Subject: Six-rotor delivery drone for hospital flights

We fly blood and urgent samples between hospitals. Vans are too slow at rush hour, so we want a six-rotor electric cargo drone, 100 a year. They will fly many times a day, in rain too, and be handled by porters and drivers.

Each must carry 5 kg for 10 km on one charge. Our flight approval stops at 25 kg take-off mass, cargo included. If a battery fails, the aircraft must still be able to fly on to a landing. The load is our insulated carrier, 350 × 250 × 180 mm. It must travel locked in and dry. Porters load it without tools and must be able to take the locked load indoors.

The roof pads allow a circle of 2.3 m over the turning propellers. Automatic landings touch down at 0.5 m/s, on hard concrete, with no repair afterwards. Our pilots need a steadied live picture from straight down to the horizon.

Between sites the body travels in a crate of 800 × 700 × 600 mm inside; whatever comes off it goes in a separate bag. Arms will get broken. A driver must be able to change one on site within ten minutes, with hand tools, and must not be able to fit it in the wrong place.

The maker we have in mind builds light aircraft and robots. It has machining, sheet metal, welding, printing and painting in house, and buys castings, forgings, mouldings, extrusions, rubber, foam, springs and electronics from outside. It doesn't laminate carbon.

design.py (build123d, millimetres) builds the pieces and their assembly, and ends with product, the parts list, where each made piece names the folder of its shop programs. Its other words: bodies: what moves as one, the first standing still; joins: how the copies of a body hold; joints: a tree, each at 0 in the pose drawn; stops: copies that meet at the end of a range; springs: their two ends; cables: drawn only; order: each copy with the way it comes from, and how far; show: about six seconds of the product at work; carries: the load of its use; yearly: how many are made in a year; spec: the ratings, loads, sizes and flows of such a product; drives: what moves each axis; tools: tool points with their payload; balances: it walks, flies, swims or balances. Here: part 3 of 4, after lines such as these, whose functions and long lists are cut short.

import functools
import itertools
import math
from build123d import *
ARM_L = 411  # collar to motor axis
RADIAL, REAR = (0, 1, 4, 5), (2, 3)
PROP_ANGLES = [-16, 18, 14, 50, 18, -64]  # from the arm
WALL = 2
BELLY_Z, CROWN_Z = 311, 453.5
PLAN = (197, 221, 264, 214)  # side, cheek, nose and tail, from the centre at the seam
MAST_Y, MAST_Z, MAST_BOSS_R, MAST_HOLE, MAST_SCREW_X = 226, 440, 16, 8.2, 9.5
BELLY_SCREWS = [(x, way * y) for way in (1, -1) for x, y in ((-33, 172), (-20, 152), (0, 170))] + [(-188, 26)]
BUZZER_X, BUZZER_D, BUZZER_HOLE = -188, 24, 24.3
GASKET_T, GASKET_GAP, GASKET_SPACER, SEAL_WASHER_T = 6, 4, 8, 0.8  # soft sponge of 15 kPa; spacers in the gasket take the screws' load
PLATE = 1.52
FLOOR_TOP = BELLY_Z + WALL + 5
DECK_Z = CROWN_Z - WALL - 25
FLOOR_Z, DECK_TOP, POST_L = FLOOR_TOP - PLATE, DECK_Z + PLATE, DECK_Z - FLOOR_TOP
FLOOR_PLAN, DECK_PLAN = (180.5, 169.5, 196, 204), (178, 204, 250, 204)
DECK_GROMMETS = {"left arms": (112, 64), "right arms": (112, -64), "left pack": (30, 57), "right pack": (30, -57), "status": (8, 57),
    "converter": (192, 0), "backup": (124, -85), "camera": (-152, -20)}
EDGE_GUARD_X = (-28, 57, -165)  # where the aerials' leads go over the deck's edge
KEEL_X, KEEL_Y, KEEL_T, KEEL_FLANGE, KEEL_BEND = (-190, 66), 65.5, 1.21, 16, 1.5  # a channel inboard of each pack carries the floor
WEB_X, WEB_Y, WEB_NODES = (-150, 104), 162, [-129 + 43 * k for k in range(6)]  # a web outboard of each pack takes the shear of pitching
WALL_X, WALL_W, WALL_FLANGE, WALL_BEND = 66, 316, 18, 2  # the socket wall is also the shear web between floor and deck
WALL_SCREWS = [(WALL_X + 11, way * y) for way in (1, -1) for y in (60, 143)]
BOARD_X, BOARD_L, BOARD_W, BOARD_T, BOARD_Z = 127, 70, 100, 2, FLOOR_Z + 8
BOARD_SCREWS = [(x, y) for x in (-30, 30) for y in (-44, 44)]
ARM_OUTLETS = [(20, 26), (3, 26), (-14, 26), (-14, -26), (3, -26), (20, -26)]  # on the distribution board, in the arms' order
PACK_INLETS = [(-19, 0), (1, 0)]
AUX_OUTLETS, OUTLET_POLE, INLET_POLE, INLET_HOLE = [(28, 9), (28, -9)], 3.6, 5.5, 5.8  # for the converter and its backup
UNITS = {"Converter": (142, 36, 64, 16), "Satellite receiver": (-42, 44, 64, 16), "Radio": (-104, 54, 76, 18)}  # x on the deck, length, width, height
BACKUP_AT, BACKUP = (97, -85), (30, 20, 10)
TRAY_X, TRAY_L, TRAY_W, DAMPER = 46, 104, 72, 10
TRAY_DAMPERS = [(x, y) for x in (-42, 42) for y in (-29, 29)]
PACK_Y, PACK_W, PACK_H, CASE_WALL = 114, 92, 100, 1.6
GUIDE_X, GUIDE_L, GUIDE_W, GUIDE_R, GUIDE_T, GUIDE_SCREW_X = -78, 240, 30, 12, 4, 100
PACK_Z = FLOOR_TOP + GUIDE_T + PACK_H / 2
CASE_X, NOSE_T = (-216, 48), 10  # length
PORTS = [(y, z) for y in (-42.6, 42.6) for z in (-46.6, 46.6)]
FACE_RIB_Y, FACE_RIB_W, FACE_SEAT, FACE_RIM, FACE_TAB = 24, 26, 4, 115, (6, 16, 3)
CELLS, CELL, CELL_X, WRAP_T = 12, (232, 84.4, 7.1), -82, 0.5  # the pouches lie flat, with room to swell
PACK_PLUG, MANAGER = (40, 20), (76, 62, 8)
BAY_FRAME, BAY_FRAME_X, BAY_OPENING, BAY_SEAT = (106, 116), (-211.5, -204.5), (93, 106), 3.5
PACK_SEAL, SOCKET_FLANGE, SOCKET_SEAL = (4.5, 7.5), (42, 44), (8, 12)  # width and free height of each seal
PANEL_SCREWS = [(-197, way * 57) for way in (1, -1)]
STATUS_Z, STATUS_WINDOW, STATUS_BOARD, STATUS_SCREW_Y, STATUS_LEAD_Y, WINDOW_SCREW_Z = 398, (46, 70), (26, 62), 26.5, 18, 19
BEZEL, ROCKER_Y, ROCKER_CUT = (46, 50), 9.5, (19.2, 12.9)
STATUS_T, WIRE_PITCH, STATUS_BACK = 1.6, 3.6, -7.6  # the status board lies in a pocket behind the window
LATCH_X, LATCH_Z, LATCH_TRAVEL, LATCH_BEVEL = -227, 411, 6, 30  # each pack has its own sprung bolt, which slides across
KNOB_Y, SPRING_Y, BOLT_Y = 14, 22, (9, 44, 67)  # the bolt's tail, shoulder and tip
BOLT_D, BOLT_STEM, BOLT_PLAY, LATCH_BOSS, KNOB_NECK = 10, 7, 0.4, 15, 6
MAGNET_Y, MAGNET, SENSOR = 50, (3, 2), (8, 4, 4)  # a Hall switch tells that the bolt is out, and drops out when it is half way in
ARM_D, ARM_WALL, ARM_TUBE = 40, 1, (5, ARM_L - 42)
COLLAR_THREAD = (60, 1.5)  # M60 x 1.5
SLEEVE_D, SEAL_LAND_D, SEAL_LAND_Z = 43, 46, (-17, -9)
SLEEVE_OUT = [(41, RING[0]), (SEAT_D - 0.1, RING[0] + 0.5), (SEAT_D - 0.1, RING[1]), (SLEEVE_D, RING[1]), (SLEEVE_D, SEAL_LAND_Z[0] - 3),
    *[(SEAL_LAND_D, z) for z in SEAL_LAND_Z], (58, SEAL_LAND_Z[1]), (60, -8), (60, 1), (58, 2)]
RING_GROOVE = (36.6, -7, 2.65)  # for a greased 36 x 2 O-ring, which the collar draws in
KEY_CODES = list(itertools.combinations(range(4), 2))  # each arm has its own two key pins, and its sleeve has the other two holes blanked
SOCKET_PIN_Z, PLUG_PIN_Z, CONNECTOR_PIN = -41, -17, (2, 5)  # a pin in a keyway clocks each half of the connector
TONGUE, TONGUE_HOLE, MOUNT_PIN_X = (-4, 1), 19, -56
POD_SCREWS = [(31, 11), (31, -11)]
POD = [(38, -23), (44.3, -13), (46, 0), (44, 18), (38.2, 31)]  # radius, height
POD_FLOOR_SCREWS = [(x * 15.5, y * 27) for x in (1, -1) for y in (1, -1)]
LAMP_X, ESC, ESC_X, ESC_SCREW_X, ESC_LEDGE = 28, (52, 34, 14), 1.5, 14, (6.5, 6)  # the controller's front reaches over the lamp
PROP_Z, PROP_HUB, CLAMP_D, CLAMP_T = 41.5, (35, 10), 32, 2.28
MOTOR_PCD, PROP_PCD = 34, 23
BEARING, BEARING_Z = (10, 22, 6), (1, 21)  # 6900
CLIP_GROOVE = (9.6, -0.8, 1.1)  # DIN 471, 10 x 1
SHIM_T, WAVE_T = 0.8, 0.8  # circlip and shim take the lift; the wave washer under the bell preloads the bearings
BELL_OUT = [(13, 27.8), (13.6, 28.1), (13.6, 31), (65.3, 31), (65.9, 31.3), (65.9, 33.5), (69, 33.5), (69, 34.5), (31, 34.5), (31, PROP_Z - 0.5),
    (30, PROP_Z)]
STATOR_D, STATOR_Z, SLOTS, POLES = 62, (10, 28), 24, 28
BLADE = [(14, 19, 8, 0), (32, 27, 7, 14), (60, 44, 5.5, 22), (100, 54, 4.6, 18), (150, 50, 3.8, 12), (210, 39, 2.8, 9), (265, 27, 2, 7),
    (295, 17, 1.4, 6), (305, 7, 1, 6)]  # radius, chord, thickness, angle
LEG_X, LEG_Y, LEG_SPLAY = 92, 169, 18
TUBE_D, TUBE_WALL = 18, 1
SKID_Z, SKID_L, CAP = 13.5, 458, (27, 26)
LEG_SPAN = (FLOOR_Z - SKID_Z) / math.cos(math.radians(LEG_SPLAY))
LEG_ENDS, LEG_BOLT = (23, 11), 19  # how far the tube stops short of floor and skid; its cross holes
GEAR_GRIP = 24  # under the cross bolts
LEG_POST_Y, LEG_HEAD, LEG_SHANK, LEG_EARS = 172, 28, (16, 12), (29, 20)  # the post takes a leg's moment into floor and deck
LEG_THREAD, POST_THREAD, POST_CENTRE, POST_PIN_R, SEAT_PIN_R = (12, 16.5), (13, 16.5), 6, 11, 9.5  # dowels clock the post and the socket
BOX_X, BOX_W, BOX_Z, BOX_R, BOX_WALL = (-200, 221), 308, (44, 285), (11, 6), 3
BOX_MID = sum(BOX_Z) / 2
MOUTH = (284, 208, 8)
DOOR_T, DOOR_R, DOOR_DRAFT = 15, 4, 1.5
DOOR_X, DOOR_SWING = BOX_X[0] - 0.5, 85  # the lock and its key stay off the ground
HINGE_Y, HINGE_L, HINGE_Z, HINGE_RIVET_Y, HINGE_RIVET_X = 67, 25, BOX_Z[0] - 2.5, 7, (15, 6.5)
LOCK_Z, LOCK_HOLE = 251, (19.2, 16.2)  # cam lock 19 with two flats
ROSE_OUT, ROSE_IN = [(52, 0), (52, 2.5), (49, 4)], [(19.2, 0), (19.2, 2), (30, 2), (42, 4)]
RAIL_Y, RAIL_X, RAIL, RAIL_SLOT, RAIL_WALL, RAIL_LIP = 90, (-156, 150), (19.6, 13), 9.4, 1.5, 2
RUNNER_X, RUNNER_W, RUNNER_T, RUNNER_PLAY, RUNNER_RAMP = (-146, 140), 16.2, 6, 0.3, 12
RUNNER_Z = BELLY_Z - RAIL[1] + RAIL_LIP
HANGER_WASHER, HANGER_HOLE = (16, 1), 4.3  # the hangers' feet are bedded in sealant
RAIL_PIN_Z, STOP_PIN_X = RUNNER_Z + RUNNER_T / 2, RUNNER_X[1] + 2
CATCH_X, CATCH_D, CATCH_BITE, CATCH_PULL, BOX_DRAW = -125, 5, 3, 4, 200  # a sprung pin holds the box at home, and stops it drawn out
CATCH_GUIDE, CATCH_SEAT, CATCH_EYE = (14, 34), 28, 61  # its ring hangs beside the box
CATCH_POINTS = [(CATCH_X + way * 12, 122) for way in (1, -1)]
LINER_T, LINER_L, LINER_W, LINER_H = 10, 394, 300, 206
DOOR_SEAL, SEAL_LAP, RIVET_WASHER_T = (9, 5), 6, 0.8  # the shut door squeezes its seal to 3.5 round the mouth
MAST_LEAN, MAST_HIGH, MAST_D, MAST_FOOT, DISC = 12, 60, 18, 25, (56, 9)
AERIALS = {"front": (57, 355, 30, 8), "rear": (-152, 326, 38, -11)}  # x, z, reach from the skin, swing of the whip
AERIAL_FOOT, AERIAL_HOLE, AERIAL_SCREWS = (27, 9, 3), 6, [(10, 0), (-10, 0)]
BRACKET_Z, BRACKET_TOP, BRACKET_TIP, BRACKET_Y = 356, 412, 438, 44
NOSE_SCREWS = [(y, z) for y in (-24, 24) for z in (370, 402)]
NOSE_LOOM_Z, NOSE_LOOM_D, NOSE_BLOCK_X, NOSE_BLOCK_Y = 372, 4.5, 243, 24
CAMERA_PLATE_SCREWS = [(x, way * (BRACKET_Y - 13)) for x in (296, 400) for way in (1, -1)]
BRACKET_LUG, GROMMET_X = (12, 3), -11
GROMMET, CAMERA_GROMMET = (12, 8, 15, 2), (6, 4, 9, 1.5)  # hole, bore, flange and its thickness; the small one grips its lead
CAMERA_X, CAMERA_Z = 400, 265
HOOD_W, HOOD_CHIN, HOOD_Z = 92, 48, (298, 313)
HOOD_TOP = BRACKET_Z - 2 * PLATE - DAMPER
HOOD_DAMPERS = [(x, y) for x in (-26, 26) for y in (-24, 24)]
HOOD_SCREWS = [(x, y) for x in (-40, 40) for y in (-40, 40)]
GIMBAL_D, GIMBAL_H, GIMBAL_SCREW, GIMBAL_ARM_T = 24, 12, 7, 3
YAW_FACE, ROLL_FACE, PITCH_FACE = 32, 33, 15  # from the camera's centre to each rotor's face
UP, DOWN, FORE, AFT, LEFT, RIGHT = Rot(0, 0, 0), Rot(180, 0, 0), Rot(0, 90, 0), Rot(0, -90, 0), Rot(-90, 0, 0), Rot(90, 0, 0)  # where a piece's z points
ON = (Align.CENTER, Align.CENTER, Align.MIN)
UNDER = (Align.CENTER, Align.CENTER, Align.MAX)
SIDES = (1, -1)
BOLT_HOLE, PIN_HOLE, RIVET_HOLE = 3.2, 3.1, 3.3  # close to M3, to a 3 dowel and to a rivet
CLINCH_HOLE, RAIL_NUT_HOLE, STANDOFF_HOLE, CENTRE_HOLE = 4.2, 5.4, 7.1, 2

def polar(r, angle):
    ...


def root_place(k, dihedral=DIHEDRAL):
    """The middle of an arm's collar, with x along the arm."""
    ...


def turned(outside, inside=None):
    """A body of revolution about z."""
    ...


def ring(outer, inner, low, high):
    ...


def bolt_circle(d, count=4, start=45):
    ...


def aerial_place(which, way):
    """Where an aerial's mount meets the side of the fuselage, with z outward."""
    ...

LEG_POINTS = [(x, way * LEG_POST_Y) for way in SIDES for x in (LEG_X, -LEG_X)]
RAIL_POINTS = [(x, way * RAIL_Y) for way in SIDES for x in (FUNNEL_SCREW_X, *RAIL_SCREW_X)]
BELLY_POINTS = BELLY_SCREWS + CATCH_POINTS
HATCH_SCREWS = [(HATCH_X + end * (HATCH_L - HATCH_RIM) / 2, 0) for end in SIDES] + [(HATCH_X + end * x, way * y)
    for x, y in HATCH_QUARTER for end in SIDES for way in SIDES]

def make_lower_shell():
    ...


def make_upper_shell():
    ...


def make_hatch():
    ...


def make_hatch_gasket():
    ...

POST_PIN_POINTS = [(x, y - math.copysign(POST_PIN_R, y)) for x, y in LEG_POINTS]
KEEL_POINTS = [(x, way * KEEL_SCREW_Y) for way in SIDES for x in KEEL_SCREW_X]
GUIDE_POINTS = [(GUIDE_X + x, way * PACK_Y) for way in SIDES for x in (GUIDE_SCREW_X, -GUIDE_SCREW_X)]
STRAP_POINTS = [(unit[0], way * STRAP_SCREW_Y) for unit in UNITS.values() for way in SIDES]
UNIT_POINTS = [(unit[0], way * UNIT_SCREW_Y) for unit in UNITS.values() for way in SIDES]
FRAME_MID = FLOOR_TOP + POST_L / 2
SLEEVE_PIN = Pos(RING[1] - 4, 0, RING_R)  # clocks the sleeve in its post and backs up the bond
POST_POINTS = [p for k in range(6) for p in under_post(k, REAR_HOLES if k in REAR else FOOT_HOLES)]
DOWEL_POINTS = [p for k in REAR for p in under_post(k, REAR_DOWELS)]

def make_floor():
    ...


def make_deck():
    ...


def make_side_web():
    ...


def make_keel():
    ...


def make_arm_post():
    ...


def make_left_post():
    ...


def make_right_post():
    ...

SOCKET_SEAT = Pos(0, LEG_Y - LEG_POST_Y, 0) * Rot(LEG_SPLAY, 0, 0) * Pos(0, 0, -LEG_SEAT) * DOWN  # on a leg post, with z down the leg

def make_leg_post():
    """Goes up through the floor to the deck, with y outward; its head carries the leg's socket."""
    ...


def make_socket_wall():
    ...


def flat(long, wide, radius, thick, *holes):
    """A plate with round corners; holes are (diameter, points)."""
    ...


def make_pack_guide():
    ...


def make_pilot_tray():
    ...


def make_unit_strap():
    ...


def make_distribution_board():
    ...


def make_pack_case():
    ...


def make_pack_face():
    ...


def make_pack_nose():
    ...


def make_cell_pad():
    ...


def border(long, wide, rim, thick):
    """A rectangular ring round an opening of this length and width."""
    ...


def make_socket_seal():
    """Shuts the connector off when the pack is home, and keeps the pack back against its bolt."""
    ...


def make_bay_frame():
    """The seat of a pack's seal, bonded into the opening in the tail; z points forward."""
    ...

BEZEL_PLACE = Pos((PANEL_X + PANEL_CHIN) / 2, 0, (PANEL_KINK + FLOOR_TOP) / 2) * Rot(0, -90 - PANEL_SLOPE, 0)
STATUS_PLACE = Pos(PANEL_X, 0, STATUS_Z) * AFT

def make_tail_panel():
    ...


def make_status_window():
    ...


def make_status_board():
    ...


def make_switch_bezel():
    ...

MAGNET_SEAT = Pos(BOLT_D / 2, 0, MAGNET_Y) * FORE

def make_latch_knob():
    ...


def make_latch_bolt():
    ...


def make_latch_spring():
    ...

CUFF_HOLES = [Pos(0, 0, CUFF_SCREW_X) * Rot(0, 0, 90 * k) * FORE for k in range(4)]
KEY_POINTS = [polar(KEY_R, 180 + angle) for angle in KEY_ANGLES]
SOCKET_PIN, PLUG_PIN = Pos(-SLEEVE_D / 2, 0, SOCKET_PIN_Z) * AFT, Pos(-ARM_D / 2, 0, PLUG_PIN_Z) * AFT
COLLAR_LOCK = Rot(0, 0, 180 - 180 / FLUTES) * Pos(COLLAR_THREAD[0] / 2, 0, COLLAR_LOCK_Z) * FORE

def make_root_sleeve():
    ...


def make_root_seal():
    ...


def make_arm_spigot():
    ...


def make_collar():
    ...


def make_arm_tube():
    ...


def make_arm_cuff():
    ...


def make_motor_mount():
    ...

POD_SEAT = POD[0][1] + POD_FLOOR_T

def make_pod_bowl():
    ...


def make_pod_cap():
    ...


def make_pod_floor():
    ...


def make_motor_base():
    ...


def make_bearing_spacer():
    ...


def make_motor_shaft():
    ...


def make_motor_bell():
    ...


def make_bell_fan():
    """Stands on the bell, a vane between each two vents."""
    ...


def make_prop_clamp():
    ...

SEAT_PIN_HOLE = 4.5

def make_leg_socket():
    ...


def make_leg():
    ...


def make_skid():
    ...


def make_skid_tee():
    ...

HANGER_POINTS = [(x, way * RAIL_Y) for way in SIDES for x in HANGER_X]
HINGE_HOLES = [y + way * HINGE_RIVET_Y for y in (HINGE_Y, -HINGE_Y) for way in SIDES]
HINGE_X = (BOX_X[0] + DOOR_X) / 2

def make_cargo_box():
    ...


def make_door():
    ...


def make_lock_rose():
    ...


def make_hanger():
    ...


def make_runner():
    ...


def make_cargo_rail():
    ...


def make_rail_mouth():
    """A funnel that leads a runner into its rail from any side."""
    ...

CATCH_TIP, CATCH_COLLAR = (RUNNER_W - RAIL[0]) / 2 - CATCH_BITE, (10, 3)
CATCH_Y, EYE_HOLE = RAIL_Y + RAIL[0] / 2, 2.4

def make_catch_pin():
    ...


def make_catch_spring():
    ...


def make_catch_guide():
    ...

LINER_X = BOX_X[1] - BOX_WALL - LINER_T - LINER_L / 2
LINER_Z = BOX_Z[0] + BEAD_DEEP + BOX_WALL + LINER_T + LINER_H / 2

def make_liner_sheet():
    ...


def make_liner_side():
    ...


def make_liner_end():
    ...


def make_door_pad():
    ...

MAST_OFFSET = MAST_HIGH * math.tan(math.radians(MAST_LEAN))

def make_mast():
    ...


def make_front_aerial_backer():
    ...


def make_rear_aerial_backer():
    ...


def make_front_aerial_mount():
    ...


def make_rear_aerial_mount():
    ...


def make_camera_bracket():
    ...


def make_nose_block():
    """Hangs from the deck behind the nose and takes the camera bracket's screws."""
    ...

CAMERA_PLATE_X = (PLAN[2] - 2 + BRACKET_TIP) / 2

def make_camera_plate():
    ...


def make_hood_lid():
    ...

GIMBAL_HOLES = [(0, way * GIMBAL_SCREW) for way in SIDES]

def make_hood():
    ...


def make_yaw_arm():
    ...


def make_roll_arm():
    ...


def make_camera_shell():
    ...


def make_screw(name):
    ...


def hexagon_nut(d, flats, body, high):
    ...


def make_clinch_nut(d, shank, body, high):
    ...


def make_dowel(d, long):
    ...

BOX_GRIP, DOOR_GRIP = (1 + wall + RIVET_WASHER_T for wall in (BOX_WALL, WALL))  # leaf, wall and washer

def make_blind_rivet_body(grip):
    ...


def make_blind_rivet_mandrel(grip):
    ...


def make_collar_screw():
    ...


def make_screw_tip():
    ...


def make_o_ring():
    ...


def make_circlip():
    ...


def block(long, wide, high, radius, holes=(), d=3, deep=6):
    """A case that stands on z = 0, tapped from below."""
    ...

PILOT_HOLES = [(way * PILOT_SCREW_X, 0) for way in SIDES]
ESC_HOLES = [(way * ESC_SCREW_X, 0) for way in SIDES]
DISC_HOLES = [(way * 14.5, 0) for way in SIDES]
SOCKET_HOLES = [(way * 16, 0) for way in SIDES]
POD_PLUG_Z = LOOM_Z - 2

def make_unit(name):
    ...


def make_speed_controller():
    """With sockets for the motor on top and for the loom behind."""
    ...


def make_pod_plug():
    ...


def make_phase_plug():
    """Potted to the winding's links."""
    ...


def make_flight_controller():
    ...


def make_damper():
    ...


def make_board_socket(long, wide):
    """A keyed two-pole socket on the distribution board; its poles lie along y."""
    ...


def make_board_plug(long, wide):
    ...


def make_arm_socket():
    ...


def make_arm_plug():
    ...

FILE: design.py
def make_stator():
    with BuildPart() as stack:
        with BuildSketch(Plane.XY.offset(STATOR_Z[0])):
            Circle(STATOR_D / 2)
            Circle(STATOR_D / 2 - 1.2, mode=Mode.SUBTRACT)
            with PolarLocations(STATOR_D / 2, SLOTS, 180 / SLOTS):
                Rectangle(4, 1.6, mode=Mode.SUBTRACT)
            Circle(18.5)
            with PolarLocations(24, SLOTS):
                Rectangle(12.6, 2.4)
            Circle(13, mode=Mode.SUBTRACT)
        extrude(amount=STATOR_Z[1] - STATOR_Z[0])
    return stack.part


def make_winding():
    with BuildPart() as winding:
        with Locations((0, 0, sum(STATOR_Z) / 2)), PolarLocations(24.2, SLOTS):
            Box(10, 4.8, STATOR_Z[1] - STATOR_Z[0] + 4)
            Box(10, 2.4, STATOR_Z[1] - STATOR_Z[0], mode=Mode.SUBTRACT)
        add(ring(53, 44, STATOR_Z[0] - 2.5, STATOR_Z[0] - 1))  # phase links
    return winding.part


def make_magnet_ring():
    with BuildPart() as rotor:
        add(ring(69, 66, STATOR_Z[0] - 2, BELL_OUT[5][1]))
        with Locations((0, 0, STATOR_Z[0])), PolarLocations(STATOR_D / 2 + 0.5, POLES):
            Box(1.8, 5.6, STATOR_Z[1] - STATOR_Z[0], align=(Align.MIN, Align.CENTER, Align.MIN))
    return rotor.part


def make_propeller(hand):
    """Two twisted blades on a hub; hand 1 turns anticlockwise, seen from above."""
    foil = [(0.35, 0), (0.28, 0.45), (0.02, 0.72), (-0.35, 0.5), (-0.65, 0.06), (-0.65, -0.06), (-0.3, -0.1), (0.05, -0.28), (0.29, -0.28)]
    sections = []
    for r, chord, thick, angle in BLADE:
        c, s = polar(1, angle)
        rise = PROP_HUB[1] / 2 - 0.2 * thick
        points = [Vector(r, hand * (u * chord * c - v * thick * s), rise + u * chord * s + v * thick * c) for u, v in foil[5:] + foil[:5]]
        sections.append(Wire([Edge.make_spline(points, parameters=list(range(9))), Edge.make_line(points[-1], points[0])]))
    blade = Solid.make_loft(sections)
    with BuildPart() as propeller:
        Cylinder(PROP_HUB[0] / 2, PROP_HUB[1], align=ON)
        with PolarLocations(0, 2):
            add(blade)
        Cylinder(6.55, PROP_HUB[1], align=ON, mode=Mode.SUBTRACT)
        with Locations(*bolt_circle(PROP_PCD)):
            Cylinder(BOLT_HOLE / 2, PROP_HUB[1], align=ON, mode=Mode.SUBTRACT)
    return propeller.part


def make_lamp():
    return turned([(10, -16), (12, -15), (12, 0), (8, 0), (8, 7)])


STACK_H = CELLS * CELL[2] - 0.6


def make_cell_stack():
    with BuildPart() as stack:
        with Locations(*[(0, 0, (k - (CELLS - 1) / 2) * CELL[2]) for k in range(CELLS)]):
            Box(*CELL[:2], CELL[2] - 0.6)
        Box(CELL[0] - 4, CELL[1] - 4, STACK_H - 2)  # tape between the pouches
        with Locations((CELL[0] / 2 - 2, 0, 0)):
            Box(6, MANAGER[1], 80, align=(Align.MIN, Align.CENTER, Align.CENTER))  # tab board
    return stack.part


def make_cell_wrap():
    with BuildPart() as wrap:
        Box(CELL[0], CELL[1] + 2 * WRAP_T, STACK_H + 2 * WRAP_T)
        Box(*CELL[:2], STACK_H, mode=Mode.SUBTRACT)
    return wrap.part


def make_grommet(hole, bore, flange, lip, panel=1.5):
    """The panel's outer face lies on z = 0."""
    with BuildPart() as grommet:
        with Locations((0, 0, lip / 2), (0, 0, -panel - lip / 2)):
            Cylinder(flange / 2, lip)
        fillet(grommet.edges(), 0.4 * lip)
        Cylinder(hole / 2, panel, align=UNDER)
        Cylinder(bore / 2, 4 * (panel + lip), mode=Mode.SUBTRACT)
        fillet(grommet.edges().filter_by(GeomType.CIRCLE).filter_by(lambda e: abs(e.radius - bore / 2) < 0.01), 0.2 * lip)
    return grommet.part


def make_edge_guard():
    """Pushed over the deck's edge, which lies at y = 0."""
    with BuildPart() as guard:
        with Locations((0, -0.75, PLATE / 2)):
            Box(16, 3.5, PLATE + 2)
        fillet(guard.edges().filter_by(Axis.X).group_by(Axis.Y)[-1], 1)
        Box(16, 5, PLATE, align=(Align.CENTER, Align.MAX, Align.MIN), mode=Mode.SUBTRACT)
    return guard.part


PACK_POLES = [((0, 9), 6, 12), ((0, -9), 6, 12), ((5, 0), 3, 7)]  # plus, minus, and the short contact for enable and CAN that mates last
PLUG_L = NOSE_T + 2.5


def make_pack_plug():
    with BuildPart() as plug:
        Box(*PACK_PLUG[::-1], PLUG_L, align=ON)
        Box(PACK_PLUG[1] + 6, PACK_PLUG[0] + 6, 2, align=UNDER)
        for (x, y), d, long in PACK_POLES:
            with Locations((x, y, PLUG_L)):
                add(turned([(d, 0), (d, long - d / 2), (d / 2, long)]))
    return plug.part


def make_pack_socket():
    flange = WALL_X - CASE_X[1] - PLUG_L
    with BuildPart() as body:
        Box(*SOCKET_FLANGE, flange, align=UNDER)
        Box(PACK_PLUG[1] - 4, PACK_PLUG[0] - 6, 10, align=ON)
        with Locations(*SOCKET_HOLES):
            Cylinder(1.5, flange, align=UNDER, mode=Mode.SUBTRACT)
        for (x, y), d, long in PACK_POLES:
            with Locations((x, y, -flange)):
                add(turned([(d + 2, 0), (d + 0.1, 1), (d + 0.1, long + 1)]), mode=Mode.SUBTRACT)
    return body.part


def make_rocker():
    with BuildPart() as switch:
        Box(21, 15, 2, align=ON)
        Box(19, 12.7, 11, align=UNDER)
        with Locations((3.5, 0, -11), (-3.5, 0, -11)):
            Box(0.8, 4.8, 6.1, align=UNDER)
        with BuildSketch(Plane.XZ):
            Polygon((-8.3, 2), (8.3, 2), (8.3, 5.1), (0, 3), (-8.3, 2.6), align=None)
        extrude(amount=5, both=True)
    return switch.part


def make_buzzer():
    return turned([(28, -1.5), (30, -0.5), (30, 0), (BUZZER_D, 0), (BUZZER_D, 12)])


def make_satellite_aerial():
    with BuildPart() as disc:
        add(turned([(DISC[0] - 2, 0), (DISC[0], 1), (DISC[0], 3), (DISC[0] - 8, DISC[1] - 2), (DISC[0] - 24, DISC[1])]))
        with Locations(*DISC_HOLES):
            Cylinder(1.5, 5, align=ON, mode=Mode.SUBTRACT)
    return disc.part


def make_aerial_socket(which):
    long = AERIALS[which][2] - 14
    return turned([(5.6, -long - 4), (5.6, -long + 2), (6.1, -long + 2), (6.1, 0), (6.35, 0), (6.35, 5)])


def make_whip():
    with BuildPart() as whip:
        add(turned([(11, 0), (11, 7), (9, 8), (9, 14)]))
        with Locations(Pos(0, 5, 14) * RIGHT):
            add(turned([(9, 0), (10.5, 2), (10.5, 70), (7, 90), (4.5, 188), (2.5, 190)]))
        Cylinder(6.35 / 2, 6, align=ON, mode=Mode.SUBTRACT)
    return whip.part


def make_skid_cap():
    return turned([(CAP[0] - 4, -CAP[1] + 5), (CAP[0], -CAP[1] + 8), (CAP[0], -1), (CAP[0] - 3, 3), (CAP[0] - 10, 5)],
        [(TUBE_D - 0.5, -CAP[1] + 5), (TUBE_D - 0.5, 0), (0, 0), (0, 5)])


def make_pin_ring():
    with BuildPart() as pull:
        with Locations((0, 10.25, CATCH_EYE)):
            Torus(10.25, 0.75)
    return pull.part


def make_hinge_leaf(fixed):
    """One leaf about the pin's axis, y; the fixed one has the pin and the stop."""
    with BuildPart() as leaf:
        with Locations(Pos(0, 0, BOX_Z[0] - HINGE_Z) * (UP if fixed else Rot(0, DOOR_DRAFT, 180))):
            with Locations((0.3, 0, 0)):
                Box(HINGE_RIVET_X[not fixed] + 4.5, HINGE_L, 1, align=(Align.MIN, Align.CENTER, Align.MAX))
            with Locations(*[(HINGE_RIVET_X[not fixed] + 0.25 * (not fixed), way * HINGE_RIVET_Y) for way in SIDES]):
                Cylinder(RIVET_HOLE / 2, 4, mode=Mode.SUBTRACT)
        with Locations(*([(0, way * (HINGE_L / 2 - 3), 0) for way in SIDES] if fixed else [(0, 0, 0)])):
            Cylinder(2.3, 6 if fixed else HINGE_L - 12.4, rotation=(90, 0, 0))
        with Locations(*([(0, 0, 0)] if fixed else [(0, way * (HINGE_L / 2 - 3), 0) for way in SIDES])):
            Cylinder(2.7, HINGE_L - 12 if fixed else 6.4, rotation=(90, 0, 0), mode=Mode.SUBTRACT)
        Cylinder(1 if fixed else 1.05, HINGE_L, rotation=(90, 0, 0), mode=Mode.ADD if fixed else Mode.SUBTRACT)
        if fixed:
            with BuildSketch(Plane.XZ):
                stop = [tuple((Rot(0, 0, DOOR_SWING - DOOR_DRAFT) * Pos(-long, 1.5)).position)[:2] for long in (4.6, 6)]
                Polygon((3, 2), (3, -4), *stop, (3.5, -6), (9, 2), align=None)
            extrude(amount=3, both=True)
    return leaf.part


def make_door_seal():
    with BuildPart() as seal:
        with BuildSketch():
            for out, mode in ((SEAL_LAP, Mode.ADD), (SEAL_LAP - DOOR_SEAL[0], Mode.SUBTRACT)):
                RectangleRounded(MOUTH[1] + 2 * out, MOUTH[0] + 2 * out, MOUTH[2] + out, mode=mode)
        extrude(amount=-DOOR_SEAL[1])
    return seal.part


LOCK_L, LOCK_CAM, LOCK_GRIP = 20, 26, ROSE_IN[1][1] + WALL
LOCK_END = -LOCK_L - 0.5


def make_lock_barrel():
    with BuildPart() as barrel:
        Cylinder(9.5, LOCK_L, align=UNDER)
        Box(19, 16, 2 * LOCK_L, mode=Mode.INTERSECT)
        add(turned([(23, 0), (23, 1.5), (21, 2.5)]))
        Cylinder(6.55, 3 * LOCK_L, mode=Mode.SUBTRACT)
    return barrel.part


def make_lock_plug():
    with BuildPart() as plug:
        add(turned([(13, LOCK_END), (13, 2.5)]))
        with Locations((0, 0, LOCK_END)):
            Box(6, 6, 3.8)  # drives the cam
            Cylinder(2, 10, mode=Mode.SUBTRACT)
        with Locations((0, 0, 2.5)):
            Box(2.3, 7.8, 16, align=UNDER, mode=Mode.SUBTRACT)
    return plug.part


def make_lock_cam():
    with BuildPart() as cam:
        with BuildSketch():
            SlotCenterPoint((LOCK_CAM / 2 - 4, 0), (LOCK_CAM - 8, 0), 16)
            Rectangle(6.05, 6.05, mode=Mode.SUBTRACT)
        extrude(amount=-2)
        with BuildSketch(Plane.YZ.offset(8)):  # the bent wing draws the door onto its seal
            Polygon((-7, 0), (-8, 0), (-14, -2.5), (-13.5, -4.4), (-7, -2), align=None)
        extrude(amount=LOCK_CAM - 12)
    return cam.part


GIMBAL_TAPS = bolt_circle(2 * GIMBAL_SCREW, 4, 0)


def make_gimbal_stator():
    with BuildPart() as stator:
        add(turned([(GIMBAL_D, 0), (GIMBAL_D, 3.5), (19, 3.5), (19, 8)], [(5, 0), (5, 8)]))
        with Locations(*GIMBAL_TAPS):
            Cylinder(1, 3.5, align=ON, mode=Mode.SUBTRACT)
    return stator.part


def make_gimbal_rotor():
    with BuildPart() as rotor:
        add(turned([(GIMBAL_D, 3.7), (GIMBAL_D, GIMBAL_H)], [(19.2, 3.7), (19.2, 8.1), (5, 8.1), (5, GIMBAL_H)]))
        with Locations(*[(x, y, GIMBAL_H) for x, y in GIMBAL_TAPS]):
            Cylinder(1, 3.5, align=UNDER, mode=Mode.SUBTRACT)
    return rotor.part


def make_gimbal_controller():
    with BuildPart() as board:
        add(flat(52, 40, 3, 1.6, (2.4, [(22, 0), (-22, 0)])))
        with Locations((0, 0, 1.6)):
            Box(30, 32, 4, align=ON)
    return board.part


def make_camera():
    with BuildPart() as camera:
        with Locations((0, -1.5, 10)):
            Box(24.8, 22.6, 24, align=UNDER)
        add(turned([(27, -24), (29, -23), (29, -17), (26, -16), (26, -14)], [(21, -24), (16, -22), (0, -23), (0, -14)]))
    return camera.part


# Where things stand

ROOTS = [root_place(k) for k in range(6)]
AXES = [root * FORE for root in ROOTS]
MOTORS = [root * Pos(ARM_L, 0, 0) for root in ROOTS]
ROTORS = [motor * Rot(0, 0, angle) for motor, angle in zip(MOTORS, PROP_ANGLES)]
PACKS = [Pos(CASE_X[0], way * PACK_Y, PACK_Z) for way in SIDES]
PACK_SOCKETS = [Pos(WALL_X, way * PACK_Y, PACK_Z) * FORE for way in SIDES]
CASE_L = CASE_X[1] - CASE_X[0]
PACK_CELLS = CELL_X - CASE_X[0]
KEYS = [[(axis, KEY_POINTS[i]) for axis, code in zip(AXES, KEY_CODES) for i in range(4) if (i in code) == pinned] for pinned in (True, False)]
BOLTS = [Pos(LATCH_X, 0, LATCH_Z) * way for way in (LEFT, RIGHT)]
LEG_POSTS = [Pos(x, y, FLOOR_Z) * Rot(0, 0, 0 if y > 0 else 180) for x, y in LEG_POINTS]
LEGS = [post * Pos(0, LEG_Y - LEG_POST_Y, 0) * Rot(LEG_SPLAY, 0, 0) for post in LEG_POSTS]
TEES = [leg * Pos(0, 0, -LEG_SPAN) for leg in LEGS]
SKIDS = [Pos(-LEG_X, 0, 0) * tee for tee in TEES[::2]]
LEG_BOLTS = [leg * Pos(0, 0, -LEG_ENDS[0] - LEG_BOLT) * FORE for leg in LEGS]

TEE_BOLTS = [tee * place for tee in TEES for place in (Pos(0, 0, LEG_ENDS[1] + LEG_BOLT) * FORE, LEFT)]
BOARD = Pos(BOARD_X, 0, BOARD_Z)
BOARD_TOP = BOARD * Pos(0, 0, BOARD_T)
OUTLETS = [BOARD_TOP * Pos(x, y) * Rot(0, 0, 180) for x, y in ARM_OUTLETS + AUX_OUTLETS[1:]] + [BOARD_TOP * Pos(*AUX_OUTLETS[0])]
TRAY = Pos(TRAY_X, 0, DECK_TOP + DAMPER)
MASTS = [Pos(0, way * MAST_Y, MAST_Z) * Rot(0, 0, 90 - 90 * way) for way in SIDES]
DISCS = [mast * Pos(0, MAST_OFFSET, MAST_HIGH) for mast in MASTS]
MOUNTS = [aerial_place(which, way) for which in AERIALS for way in SIDES]
WHIPS = [aerial_place(which, way) * Pos(0, 0, long - 14) * Rot(0, 0, way * swing) for which, (_, _, long, swing) in AERIALS.items() for way in SIDES]
HATCH_Z = CROWN_Z + GASKET_GAP
DOOR = Pos(DOOR_X, 0, BOX_MID) * AFT
DOOR_PAD = DOOR * Pos(0, 0, DOOR_T - WALL - LINER_T)
ROSE = DOOR * Pos(LOCK_Z - BOX_MID, 0, DOOR_T)
LOCK = ROSE * Pos(0, 0, ROSE_IN[1][1])
HINGES = [Pos(HINGE_X, way * HINGE_Y, HINGE_Z) for way in SIDES]
BOX_RIVETS = [Pos(HINGE_X + HINGE_RIVET_X[0], y, BOX_Z[0] - 1) * DOWN for y in HINGE_HOLES]
HINGE_RIVETS = [Pos(HINGE_X, y, BOX_Z[0]) * Rot(0, DOOR_DRAFT, 0) * Pos(-HINGE_RIVET_X[1] - 0.25, 0, -1) * DOWN for y in HINGE_HOLES]
CATCH = Pos(CATCH_X, CATCH_Y, RAIL_PIN_Z) * LEFT
RAILS = [(0, way * RAIL_Y) for way in SIDES]
ROOF = [Pos(x, y, BOX_Z[1] - BOX_WALL) * DOWN for x, y in HANGER_POINTS]
HOOD = Pos(CAMERA_X, 0, 0)
CAMERA = Pos(CAMERA_X, 0, CAMERA_Z)
GIMBALS = [CAMERA * Pos(0, 0, YAW_FACE + GIMBAL_H) * DOWN, CAMERA * Pos(-ROLL_FACE - GIMBAL_H, 0, 0) * FORE,
    CAMERA * Pos(0, PITCH_FACE + GIMBAL_H, 0) * RIGHT]
ROLL_ARM = CAMERA * Plane((0, 0, 0), (0, -1, 0), (-1, 0, 0)).location
HOOD_DAMPER_POINTS = [(CAMERA_X + x, y) for x, y in HOOD_DAMPERS]
TRAY_DAMPER_POINTS = [(TRAY_X + x, y) for x, y in TRAY_DAMPERS]
POD_FLOOR_Z = POD[0][1]
POD_PLUG_X = ESC_X - ESC[0] / 2
SENSOR_X = LATCH_X + LATCH_BOSS / 2 + SENSOR[0]

# Machine screws without a locking nut are bought with a thread-locking patch; they are listed plain
SCREWS = {
    "Post screw": "ISO7380 M4x12", "Leg bolt": "ISO4762 M8x16", "Leg post screw": "ISO7380 M6x12", "Keel screw": "ISO7380 M3x5",
        "Hanger bolt": "ISO10642 M4x35", "Catch screw": "ISO7380 M4x8", "Guide screw": "ISO10642 M3x8", "Wall screw": "ISO7380 M3x6",
        "Socket screw": "ISO7380 M3x6", "Board screw": "ISO7380 M3x8",
    "Unit screw": "ISO7380 M3x6", "Strap screw": "ISO7380 M3x6", "Damper screw": "ISO7380 M3x5", "Panel screw": "TAPPING 2.9x13",
        "Status screw": "TAPPING 2.2x6.5", "Belly screw": "ISO7380 M4x6", "Rail screw": "ISO7380 M4x12",
    "Hatch screw": "ISO7380 M4x16", "Mast screw": "TAPPING 2.2x6.5", "Disc screw": "ISO7380 M3x6", "Aerial screw": "TAPPING 2.2x9.5",
        "Gear bolt": "ISO4762 M3x30", "Cuff screw": "ISO4762 M3x5",
    "Motor screw": "ISO7380 M4x10", "Pod screw": "TAPPING 2.9x13", "Pod floor screw": "TAPPING 2.2x6.5", "Controller screw": "ISO7380 M3x6",
        "Propeller screw": "ISO4762 M3x20", "Pack screw": "TAPPING 2.9x16",
    "Nose screw": "TAPPING 2.9x16", "Block screw": "TAPPING 2.9x9.5", "Plate screw": "ISO7380 M3x8", "Cam screw": "ISO7380 M4x6",
        "Hood screw": "TAPPING 2.2x6.5", "Gimbal screw": "ISO7045 M2x6",
}


def at(points, z, way=UP, within=(UP,)):
    """Places at these points and height, in each of the frames."""
    return [frame * Pos(x, y, z) * way for frame in within for x, y in points]


def copies(piece, places):
    return [place * piece for place in places]


def screws(name, places):
    return copies(make_screw(SCREWS[name]), places)


if __name__ == "__main__":
    MIDDLE = [(0, 0)]
    assembly = Compound(children=[
        Pos(0, 0, FLOOR_Z) * make_floor(),  # Floor-1
        Pos(0, 0, DECK_Z) * make_deck(),  # Deck-1
        *copies(make_arm_post(), [root_place(k, 0) for k in RADIAL]),  # Arm post
        root_place(REAR[0], 0) * make_left_post(),  # Left post-1
        root_place(REAR[1], 0) * make_right_post(),  # Right post-1
        *copies(make_root_sleeve(), AXES),  # Root sleeve
        *copies(make_dowel(3, 8), [root * SLEEVE_PIN * DOWN for root in ROOTS]),  # Sleeve pin
        *copies(make_root_seal(), at(MIDDLE, SEAL_LAND_Z[0], within=AXES)),  # Root seal
        *copies(make_dowel(3, 8), [axis * Pos(x, y, SLEEVE_OUT[-1][1]) * DOWN for axis, (x, y) in KEYS[1]]),  # Key blank
        *copies(make_dowel(*CONNECTOR_PIN), [axis * pin * Pos(0, 0, -0.2) * DOWN for pin in (SOCKET_PIN, PLUG_PIN) for axis in AXES]),  # Connector pin
        *copies(make_arm_socket(), AXES),  # Arm socket
        *copies(make_dowel(4, 8), at(DOWEL_POINTS, FLOOR_Z - 0.5) + at(DOWEL_POINTS, DECK_TOP + 0.5, DOWN)),  # Post dowel
        *screws("Post screw", at(POST_POINTS, FLOOR_Z, DOWN) + at(POST_POINTS, DECK_TOP)),  # Post screw
        *copies(make_keel(), [Pos(0, way * KEEL_Y, FRAME_MID) * face for way, face in zip(SIDES, (UP, DOWN))]),  # Keel
        *screws("Keel screw", at(KEEL_POINTS, FLOOR_Z, DOWN) + at(KEEL_POINTS, DECK_TOP)),  # Keel screw
        *copies(make_side_web(), [Pos(0, way * WEB_Y + PLATE / 2, FRAME_MID) * RIGHT for way in SIDES]),  # Side web
        *copies(make_leg_post(), LEG_POSTS),  # Leg post
        *copies(make_dowel(3, 8), at(POST_PIN_POINTS, FLOOR_TOP - 0.1, DOWN)),  # Leg post pin
        *copies(make_dowel(3, 8), [post * SOCKET_SEAT * Pos(SEAT_PIN_R, 0, SEAT_PIN_HOLE - 1.5) * DOWN for post in LEG_POSTS]),  # Seat pin
        *screws("Leg post screw", at(LEG_POINTS, DECK_TOP)),  # Leg post screw
        *screws("Leg bolt", at(MIDDLE, -LEG_ENDS[0], DOWN, LEGS)),  # Leg bolt
        *copies(ring(STANDOFF_HOLE, 4, 0, 5), at(BELLY_POINTS, FLOOR_TOP, DOWN)),  # Belly standoff
        *copies(make_clinch_nut(4, RAIL_NUT_HOLE, 7.9, 2), at(RAIL_POINTS, FLOOR_TOP)),  # Rail nut
        *copies(ring(9, 4.3, BELLY_Z + WALL, FLOOR_Z), at(RAIL_POINTS, 0)),  # Rail spacer
        *copies(ring(CLINCH_HOLE, 3, 0, 8), at(BOARD_SCREWS, FLOOR_Z, within=[Pos(BOARD_X, 0)])),  # Board standoff
        *copies(ring(STANDOFF_HOLE, 4, 0, 25), at(HATCH_SCREWS, DECK_Z)),  # Hatch standoff
        *copies(make_clinch_nut(3, CLINCH_HOLE, 6.3, 1.5), at(GUIDE_POINTS, FLOOR_Z, DOWN) + at(GUIDE_POINTS, DECK_TOP) + at(WALL_SCREWS, FLOOR_TOP + PLATE)
            + at(WALL_SCREWS, DECK_Z - PLATE, DOWN) + at(CAMERA_PLATE_SCREWS, BRACKET_Z - PLATE, DOWN) + at(STRAP_POINTS, DECK_Z, DOWN)
            + at(KEEL_POINTS, FLOOR_TOP + KEEL_T) + at(KEEL_POINTS, DECK_Z - KEEL_T, DOWN)),  # Clinch nut
        *copies(make_pack_guide(), [Pos(GUIDE_X, way * PACK_Y, z) * face for z, face in ((FLOOR_TOP, UP), (DECK_Z, DOWN)) for way in SIDES]),  # Pack guide
        *screws("Guide screw", at(GUIDE_POINTS, FLOOR_TOP + GUIDE_T - 0.14) + at(GUIDE_POINTS, DECK_Z - GUIDE_T + 0.14, DOWN)),  # Guide screw
        Pos(WALL_X, 0, FLOOR_TOP) * make_socket_wall(),  # Socket wall-1
        *screws("Wall screw", at(WALL_SCREWS, FLOOR_Z, DOWN) + at(WALL_SCREWS, DECK_TOP)),  # Wall screw
        *copies(make_pack_socket(), PACK_SOCKETS),  # Pack socket
        *copies(make_socket_seal(), at(MIDDLE, -SOCKET_SEAL[1], within=PACK_SOCKETS)),  # Socket seal
        *screws("Socket screw", at(SOCKET_HOLES, PLATE, within=PACK_SOCKETS)),  # Socket screw
        BOARD * make_distribution_board(),  # Distribution board-1
        *screws("Board screw", at(BOARD_SCREWS, 0, within=[BOARD_TOP])),  # Board screw
        *copies(make_board_socket(16, 8.2), OUTLETS),  # Outlet socket
        *copies(make_board_plug(16, 8.2), OUTLETS),  # Outlet plug
        *copies(make_board_socket(21, 10.4), at(PACK_INLETS, 0, within=[BOARD_TOP])),  # Inlet socket
        *copies(make_board_plug(21, 10.4), at(PACK_INLETS, 0, within=[BOARD_TOP])),  # Inlet plug
        Pos(UNITS["Converter"][0], 0, DECK_TOP + PLATE) * make_unit("Converter"),  # Converter-1
        Pos(UNITS["Satellite receiver"][0], 0, DECK_TOP + PLATE) * make_unit("Satellite receiver"),  # Satellite receiver-1
        Pos(UNITS["Radio"][0], 0, DECK_TOP + PLATE) * make_unit("Radio"),  # Radio-1
        Pos(*BACKUP_AT, DECK_TOP) * block(*BACKUP, 2),  # Backup converter-1
        *copies(make_unit_strap(), at([(x, 0) for x, *_ in UNITS.values()], DECK_TOP)),  # Unit strap
        *screws("Strap screw", at(STRAP_POINTS, DECK_TOP + PLATE)),  # Strap screw
        *copies(make_edge_guard(), [Pos(x, way * DECK_PLAN[0], DECK_Z) * Rot(0, 0, 90 - 90 * way) for way in SIDES for x in EDGE_GUARD_X]),  # Edge guard
        TRAY * make_pilot_tray(),  # Pilot tray-1
        TRAY * Pos(0, 0, PLATE) * make_flight_controller(),  # Flight controller-1
        *screws("Unit screw", at(UNIT_POINTS, DECK_TOP, DOWN) + at(PILOT_HOLES, 0, DOWN, [TRAY])),  # Unit screw
        *copies(make_damper(), at(TRAY_DAMPER_POINTS, DECK_TOP) + at(HOOD_DAMPER_POINTS, HOOD_TOP + PLATE)),  # Damper
        *screws("Damper screw", at(TRAY_DAMPER_POINTS, DECK_Z, DOWN) + at(TRAY_DAMPERS, PLATE, within=[TRAY])
            + at(HOOD_DAMPER_POINTS, HOOD_TOP, DOWN) + at(HOOD_DAMPER_POINTS, BRACKET_Z)),  # Damper screw
        make_tail_panel(),  # Tail panel-1
        *screws("Panel screw", at(PANEL_SCREWS, FLOOR_Z, DOWN) + at(PANEL_SCREWS, DECK_TOP)),  # Panel screw
        STATUS_PLACE * make_status_window(),  # Status window-1
        STATUS_PLACE * Pos(0, 0, STATUS_BACK) * make_status_board(),  # Status board-1
        *screws("Status screw", at([(way * WINDOW_SCREW_Z, 0) for way in SIDES], 2, UP, [STATUS_PLACE])
            + at([(0, way * STATUS_SCREW_Y) for way in SIDES], STATUS_BACK + STATUS_T, UP, [STATUS_PLACE])),  # Status screw
        BEZEL_PLACE * make_switch_bezel(),  # Switch bezel-1
        *copies(make_rocker(), at([(0, way * ROCKER_Y) for way in SIDES], 2, within=[BEZEL_PLACE])),  # Pack switch
        *copies(make_latch_bolt(), BOLTS),  # Latch bolt
        *copies(make_latch_knob(), at([(LATCH_X, way * KNOB_Y) for way in SIDES], LATCH_Z)),  # Latch knob
        *copies(make_latch_spring(), at(MIDDLE, SPRING_Y, within=BOLTS)),  # Latch spring
        *copies(make_dowel(*MAGNET), [bolt * MAGNET_SEAT * Pos(0, 0, -0.4) * DOWN for bolt in BOLTS]),  # Latch magnet
        *copies(Box(*SENSOR), at([(SENSOR_X - SENSOR[0] / 2, way * MAGNET_Y) for way in SIDES], LATCH_Z)),  # Latch sensor
        *copies(make_bay_frame(), at([(BAY_FRAME_X[0], way * PACK_Y) for way in SIDES], PACK_Z, FORE)),  # Bay frame
        make_lower_shell(),  # Lower shell-1
        make_upper_shell(),  # Upper shell-1
        *screws("Belly screw", at(BELLY_SCREWS, BELLY_Z, DOWN)),  # Belly screw
        Pos(BUZZER_X, 0, BELLY_Z) * make_buzzer(),  # Buzzer-1
        Pos(0, 0, CROWN_Z + (GASKET_GAP - GASKET_T) / 2) * make_hatch_gasket(),  # Hatch gasket-1
        Pos(0, 0, HATCH_Z) * make_hatch(),  # Hatch-1
        *copies(ring(GASKET_SPACER, 4.3, 0, GASKET_GAP), at(HATCH_SCREWS, CROWN_Z)),  # Hatch spacer
        *copies(ring(9, 4.3, 0, SEAL_WASHER_T), at(HATCH_SCREWS, HATCH_Z + WALL)),  # Hatch washer
        *screws("Hatch screw", at(HATCH_SCREWS, HATCH_Z + WALL + SEAL_WASHER_T)),  # Hatch screw
        *copies(make_mast(), MASTS),  # Mast
        *screws("Mast screw", at([(way * MAST_SCREW_X, 0) for way in SIDES], -WALL, DOWN, MASTS)),  # Mast screw
        *copies(make_satellite_aerial(), DISCS),  # Satellite aerial
        *screws("Disc screw", at(DISC_HOLES, -2, DOWN, DISCS)),  # Disc screw
        *copies(make_front_aerial_mount(), MOUNTS[:2]),  # Front aerial mount
        *copies(make_rear_aerial_mount(), MOUNTS[2:]),  # Rear aerial mount
        *copies(make_front_aerial_backer(), MOUNTS[:2]),  # Front aerial backer
        *copies(make_rear_aerial_backer(), MOUNTS[2:]),  # Rear aerial backer
        *screws("Aerial screw", at(AERIAL_SCREWS, AERIAL_FOOT[2], within=MOUNTS)),  # Aerial screw
        *copies(make_aerial_socket("front"), WHIPS[:2]),  # Front aerial socket
        *copies(make_aerial_socket("rear"), WHIPS[2:]),  # Rear aerial socket
        *copies(make_whip(), WHIPS),  # Whip aerial
        *copies(make_leg_socket(), LEGS),  # Leg socket
        *copies(make_leg(), at(MIDDLE, LEG_ENDS[1], within=TEES)),  # Leg
        *copies(make_skid_tee(), TEES),  # Skid tee
        *copies(make_skid(), SKIDS),  # Skid
        *copies(make_skid_cap(), [Pos(SKID_L / 2, skid.position.Y, SKID_Z) * FORE for skid in SKIDS]),  # Front cap
        *copies(make_skid_cap(), [Pos(-SKID_L / 2, skid.position.Y, SKID_Z) * AFT for skid in SKIDS]),  # Rear cap
        *screws("Gear bolt", at(MIDDLE, GEAR_GRIP / 2, UP, LEG_BOLTS + TEE_BOLTS)),  # Gear bolt
        *copies(hexagon_nut(3, 5.5, 2.4, 4), at(MIDDLE, -GEAR_GRIP / 2, DOWN, LEG_BOLTS + TEE_BOLTS)),  # Gear nut
        *copies(make_arm_spigot(), AXES),  # Arm spigot
        *copies(make_o_ring(), at(MIDDLE, RING_GROOVE[1] + RING_GROOVE[2] / 2, within=AXES)),  # Root O-ring
        *copies(make_dowel(3, 12), [axis * Pos(x, y, -7) for axis, (x, y) in KEYS[0]]),  # Key pin
        *copies(make_arm_plug(), AXES),  # Arm plug
        *copies(make_collar(), AXES),  # Collar
        *copies(make_collar_screw(), [axis * COLLAR_LOCK for axis in AXES]),  # Collar screw
        *copies(make_screw_tip(), [axis * COLLAR_LOCK for axis in AXES]),  # Screw tip
        *copies(make_arm_tube(), AXES),  # Arm tube
        *copies(make_arm_cuff(), AXES),  # Arm cuff
        *screws("Cuff screw", [axis * hole * Pos(0, 0, ARM_D / 2) for axis in AXES for hole in CUFF_HOLES]),  # Cuff screw
        *copies(make_motor_mount(), MOTORS),  # Motor mount
        *copies(make_dowel(3, 6), at([(MOUNT_PIN_X, 0)], ARM_D / 2, DOWN, MOTORS)),  # Mount pin
        *copies(make_pod_bowl(), MOTORS),  # Pod bowl
        *copies(make_pod_cap(), MOTORS),  # Pod cap
        *screws("Pod screw", at(POD_SCREWS, TONGUE[1], within=MOTORS)),  # Pod screw
        *copies(make_pod_floor(), at(MIDDLE, POD_FLOOR_Z, within=MOTORS)),  # Pod floor
        *screws("Pod floor screw", at(POD_FLOOR_SCREWS, POD_FLOOR_Z, DOWN, MOTORS)),  # Pod floor screw
        *copies(make_speed_controller(), at([(ESC_X, 0)], POD_SEAT, within=MOTORS)),  # Speed controller
        *copies(make_pod_plug(), at([(POD_PLUG_X, 0)], POD_PLUG_Z, FORE, MOTORS)),  # Pod plug
        *screws("Controller screw", at([(ESC_X + x, y) for x, y in ESC_HOLES], POD_FLOOR_Z, DOWN, MOTORS)),  # Controller screw
        *copies(make_lamp(), at([(LAMP_X, 0)], POD_FLOOR_Z, within=[MOTORS[k] for k in (0, 2, 3, 5)])),  # White lamp
        MOTORS[1] * Pos(LAMP_X, 0, POD_FLOOR_Z) * make_lamp(),  # Red lamp-1
        MOTORS[4] * Pos(LAMP_X, 0, POD_FLOOR_Z) * make_lamp(),  # Green lamp-1
        *copies(make_motor_base(), MOTORS),  # Motor base
        *screws("Motor screw", at(bolt_circle(MOTOR_PCD), TONGUE[0], DOWN, MOTORS)),  # Motor screw
        *copies(make_stator(), MOTORS),  # Stator
        *copies(make_winding(), MOTORS),  # Winding
        *copies(make_phase_plug(), MOTORS),  # Phase plug
        *copies(ring(BEARING[1], 13.9, 0, BEARING[2]), [motor * Pos(0, 0, z) for motor in MOTORS for z in BEARING_Z]),  # Bearing outer ring
        *copies(ring(13.8, BEARING[0], 0, BEARING[2]), [motor * Pos(0, 0, z) for motor in MOTORS for z in BEARING_Z]),  # Bearing inner ring
        *copies(make_bearing_spacer(), MOTORS),  # Bearing spacer
        *copies(make_motor_shaft(), ROTORS),  # Motor shaft
        *copies(ring(13.6, 10.2, 0, WAVE_T), at(MIDDLE, BEARING_Z[1] + BEARING[2], within=ROTORS)),  # Wave washer
        *copies(ring(13, 10.1, 0, SHIM_T), at(MIDDLE, BEARING_Z[0] - SHIM_T, within=ROTORS)),  # Shim
        *copies(make_circlip(), at(MIDDLE, CLIP_GROOVE[1], within=ROTORS)),  # Circlip
        *copies(make_motor_bell(), ROTORS),  # Motor bell
        *copies(make_bell_fan(), at(MIDDLE, BELL_OUT[7][1], within=ROTORS)),  # Bell fan
        *copies(make_magnet_ring(), ROTORS),  # Magnet ring
        *copies(make_propeller(1), at(MIDDLE, PROP_Z, within=ROTORS[::2])),  # Anticlockwise propeller
        *copies(make_propeller(-1), at(MIDDLE, PROP_Z, within=ROTORS[1::2])),  # Clockwise propeller
        *copies(make_prop_clamp(), at(MIDDLE, PROP_Z + PROP_HUB[1], within=ROTORS)),  # Propeller clamp
        *screws("Propeller screw", at(bolt_circle(PROP_PCD), PROP_Z + PROP_HUB[1] + CLAMP_T, within=ROTORS)),  # Propeller screw
        *copies(make_pack_case(), PACKS),  # Pack case
        *copies(make_pack_face(), PACKS),  # Pack face
        *copies(border(*BAY_OPENING[::-1], *PACK_SEAL), at(MIDDLE, 0, FORE, PACKS)),  # Pack seal
        *copies(make_pack_nose(), at([(CASE_L, 0)], 0, within=PACKS)),  # Pack nose
        *copies(make_pack_plug(), at([(CASE_L, 0)], 0, FORE, PACKS)),  # Pack plug
        *screws("Pack screw", [pack * Pos(x, y, z) * way for pack in PACKS
            for x, way in ((-FACE_SEAT, AFT), (CASE_L + FACE_SEAT, FORE)) for y, z in PORTS]),  # Pack screw
        *copies(make_cell_stack(), at([(PACK_CELLS, 0)], 0, within=PACKS)),  # Cell stack
        *copies(make_cell_wrap(), at([(PACK_CELLS, 0)], 0, within=PACKS)),  # Cell wrap
        *copies(block(*MANAGER, 3), at([(PACK_CELLS + CELL[0] / 2 + 4, 0)], 0, FORE, PACKS)),  # Management board
        *copies(make_cell_pad(), [pack * Pos(PACK_CELLS, 0, 0) * way * Pos(0, 0, STACK_H / 2 + WRAP_T) for pack in PACKS
            for way in (UP, DOWN)]),  # Cell pad
        *copies(make_cargo_rail(), at(RAILS, BELLY_Z)),  # Cargo rail
        *copies(make_rail_mouth(), at(RAILS, BELLY_Z)),  # Rail mouth
        *screws("Rail screw", at(RAIL_POINTS, BELLY_Z - RAIL_WALL, DOWN)),  # Rail screw
        *copies(make_dowel(4, 20), at([(STOP_PIN_X, y - 10) for _, y in RAILS], RAIL_PIN_Z, LEFT)),  # Stop pin
        CATCH * make_catch_guide(),  # Catch guide-1
        CATCH * make_catch_pin(),  # Catch pin-1
        CATCH * Pos(0, 0, CATCH_COLLAR[1]) * make_catch_spring(),  # Catch spring-1
        CATCH * make_pin_ring(),  # Pin ring-1
        *screws("Catch screw", at(CATCH_POINTS, BELLY_Z - WALL, DOWN)),  # Catch screw
        make_cargo_box(),  # Cargo box-1
        *copies(make_hanger(), at(HANGER_POINTS, BOX_Z[1])),  # Hanger
        *copies(make_runner(), at(RAILS, RUNNER_Z)),  # Runner
        *screws("Hanger bolt", at(HANGER_POINTS, RUNNER_Z + RUNNER_T - 0.12)),  # Hanger bolt
        *copies(ring(HANGER_WASHER[0], HANGER_HOLE, 0, HANGER_WASHER[1]), ROOF),  # Hanger washer
        *copies(hexagon_nut(4, 7, 3.2, 5), at(MIDDLE, HANGER_WASHER[1], within=ROOF)),  # Hanger nut
        *copies(make_liner_sheet(), [Pos(LINER_X, 0, LINER_Z) * way * Pos(0, 0, LINER_H / 2) for way in (DOWN, UP)]),  # Liner sheet
        *copies(make_liner_side(), [Pos(LINER_X, 0, LINER_Z) * way * Pos(0, 0, LINER_W / 2 - LINER_T) for way in (LEFT, RIGHT)]),  # Liner side
        Pos(LINER_X + LINER_L / 2, 0, LINER_Z) * FORE * make_liner_end(),  # Liner end-1
        DOOR * make_door(),  # Door-1
        DOOR_PAD * make_door_pad(),  # Door pad-1
        DOOR_PAD * make_door_seal(),  # Door seal-1
        *copies(make_hinge_leaf(True), HINGES),  # Box leaf
        *copies(make_hinge_leaf(False), HINGES),  # Door leaf
        *copies(make_blind_rivet_body(BOX_GRIP), BOX_RIVETS),  # Box rivet
        *copies(make_blind_rivet_mandrel(BOX_GRIP), BOX_RIVETS),  # Box mandrel
        *copies(make_blind_rivet_body(DOOR_GRIP), HINGE_RIVETS),  # Hinge rivet
        *copies(make_blind_rivet_mandrel(DOOR_GRIP), HINGE_RIVETS),  # Hinge mandrel
        *copies(ring(9, RIVET_HOLE, 0, RIVET_WASHER_T), at(MIDDLE, -DOOR_GRIP, within=HINGE_RIVETS) + at(MIDDLE, -BOX_GRIP, within=BOX_RIVETS)),  # Rivet washer
        ROSE * make_lock_rose(),  # Lock rose-1
        LOCK * make_lock_barrel(),  # Lock barrel-1
        LOCK * make_lock_plug(),  # Lock plug-1
        LOCK * Pos(0, 0, LOCK_END) * make_lock_cam(),  # Lock cam-1
        *screws("Cam screw", [LOCK * Pos(0, 0, LOCK_END - 2) * DOWN]),  # Cam screw
        LOCK * Pos(0, 0, -LOCK_GRIP) * DOWN * hexagon_nut(19, 22, 3, 3),  # Lock nut-1
        make_nose_block(),  # Nose block-1
        *screws("Block screw", at([(NOSE_BLOCK_X, way * NOSE_BLOCK_Y / 2) for way in SIDES], DECK_TOP)),  # Block screw
        make_camera_bracket(),  # Camera bracket-1
        *screws("Nose screw", [Pos(PLAN[2] + 4, y, z) * FORE for y, z in NOSE_SCREWS]),  # Nose screw
        Pos(CAMERA_PLATE_X, 0, BRACKET_Z - PLATE) * make_camera_plate(),  # Camera plate-1
        *screws("Plate screw", at(CAMERA_PLATE_SCREWS, BRACKET_Z + BRACKET_LUG[1])),  # Plate screw
        HOOD * Pos(0, 0, HOOD_TOP) * make_hood_lid(),  # Hood lid-1
        *copies(make_grommet(*GROMMET), at(DECK_GROMMETS.values(), DECK_TOP)),  # Grommet
        *copies(make_grommet(*CAMERA_GROMMET), [HOOD * Pos(GROMMET_X, 0, z) for z in (HOOD_TOP + PLATE, BRACKET_Z)]),  # Camera grommet
        HOOD * make_hood(),  # Hood-1
        HOOD * Pos(0, 0, HOOD_Z[1] + 10) * make_gimbal_controller(),  # Gimbal controller-1
        *screws("Hood screw", at(HOOD_SCREWS, HOOD_TOP + PLATE, within=[HOOD]) + at([(22, 0), (-22, 0)], HOOD_Z[1] + 11.6, within=[HOOD])),  # Hood screw
        *copies(make_gimbal_stator(), GIMBALS),  # Gimbal stator
        *copies(make_gimbal_rotor(), GIMBALS),  # Gimbal rotor

        *screws("Gimbal screw", at(GIMBAL_HOLES, -GIMBAL_ARM_T, DOWN, GIMBALS)
            + at(GIMBAL_HOLES, GIMBAL_H + GIMBAL_ARM_T, UP, [GIMBALS[0], GIMBALS[1] * Rot(0, 0, 90), GIMBALS[2]])),  # Gimbal screw
        CAMERA * make_yaw_arm(),  # Yaw arm-1
        ROLL_ARM * make_roll_arm(),  # Roll arm-1
        CAMERA * make_camera_shell(),  # Camera shell-1
        CAMERA * make_camera(),  # Camera-1
    ])


def each(piece, count, batch=0, first=0):
    """The names of a run of copies."""
    return [f"{piece}-{first + batch * count + i + 1}" for i in range(count)]


def point(place, *xyz):
    return [round(v, 3) for v in (place * Pos(*xyz)).position]


def way_of(place, *xyz):
    return [round(v, 5) for v in ((place * Pos(*xyz)).position - place.position).normalized()]


def tapped(points, d, pitch, start, end):
    return [{"male": False, "d": d, "pitch": pitch, "from": [x, y, start], "to": [x, y, end]} for x, y in points]


def thread(male, d, pitch, start, end):
    return [{"male": male, "d": d, "pitch": pitch, "from": [0, 0, start], "to": [0, 0, end]}]


def unit(name, material, finish, grams, **more):
    return {"bought": name, "material": material, "finish": finish, "grams": grams, **more}


WHITE, BLACK, ANODISED = "#f4f4f2 plastic", "#141416 plastic", "black anodised"
AL, HARD_AL, PROFILE, STEEL = "aluminium 6061-T6", "aluminium 7075-T6", "aluminium 6063-T6", "stainless steel 303"
MADE = [
    (["Pilot tray", "Unit strap", "Hood lid", "Leg post", "Leg", "Skid"], HARD_AL, ANODISED),
    (["Arm post", "Left post", "Right post", "Root sleeve", "Arm spigot", "Collar", "Motor mount", "Motor base", "Bearing spacer",
        "Lock rose", "Latch knob", "Latch bolt", "Side web", "Hanger"], AL, "aluminium"),
    (["Floor", "Deck", "Camera plate", "Leg socket", "Pod floor", "Motor bell", "Propeller clamp"], AL, ANODISED),
    (["Arm tube"], AL, "#f4f4f2 paint"),
    (["Socket wall", "Keel"], "aluminium 5052-H32", "aluminium"),
    (["Pack case"], PROFILE, ANODISED),
    (["Cargo rail"], PROFILE, "aluminium"),
    (["Motor shaft", "Catch pin"], STEEL, "stainless steel"),
    (["Latch spring", "Catch spring"], "stainless steel 304", "stainless steel"),
    (["Lower shell", "Upper shell", "Hatch", "Door", "Arm cuff", "Pod bowl", "Pod cap"], "ASA", WHITE),
    (["Cargo box"], "HDPE", WHITE),
    (["Tail panel", "Camera bracket"], "PA12", "#f4f4f2 paint"),
    (["Mast", "Front aerial mount", "Rear aerial mount", "Front aerial backer", "Rear aerial backer", "Nose block", "Skid tee", "Pack face",
        "Pack nose", "Hood", "Yaw arm", "Roll arm", "Camera shell", "Bay frame", "Bell fan", "Rail mouth", "Catch guide"], "PA12", BLACK),
    (["Pack guide", "Runner"], "acetal (POM)", BLACK),
    (["Status window", "Switch bezel"], "acrylic", "#1a1c24 plastic"),
    (["Hatch gasket", "Root seal", "Socket seal", "Cell pad", "Liner sheet", "Liner side", "Liner end", "Door pad"], "foam", "#55585c plastic"),
    (["Distribution board", "Status board"], "FR4", "green plastic"),
]
PIECES = {name: {"folder": name.lower().replace(" ", "_"), "material": material, "finish": finish}
    for group, material, finish in MADE for name in group}
PIECES["Root sleeve"]["threads"] = thread(True, *COLLAR_THREAD, 2, -9)
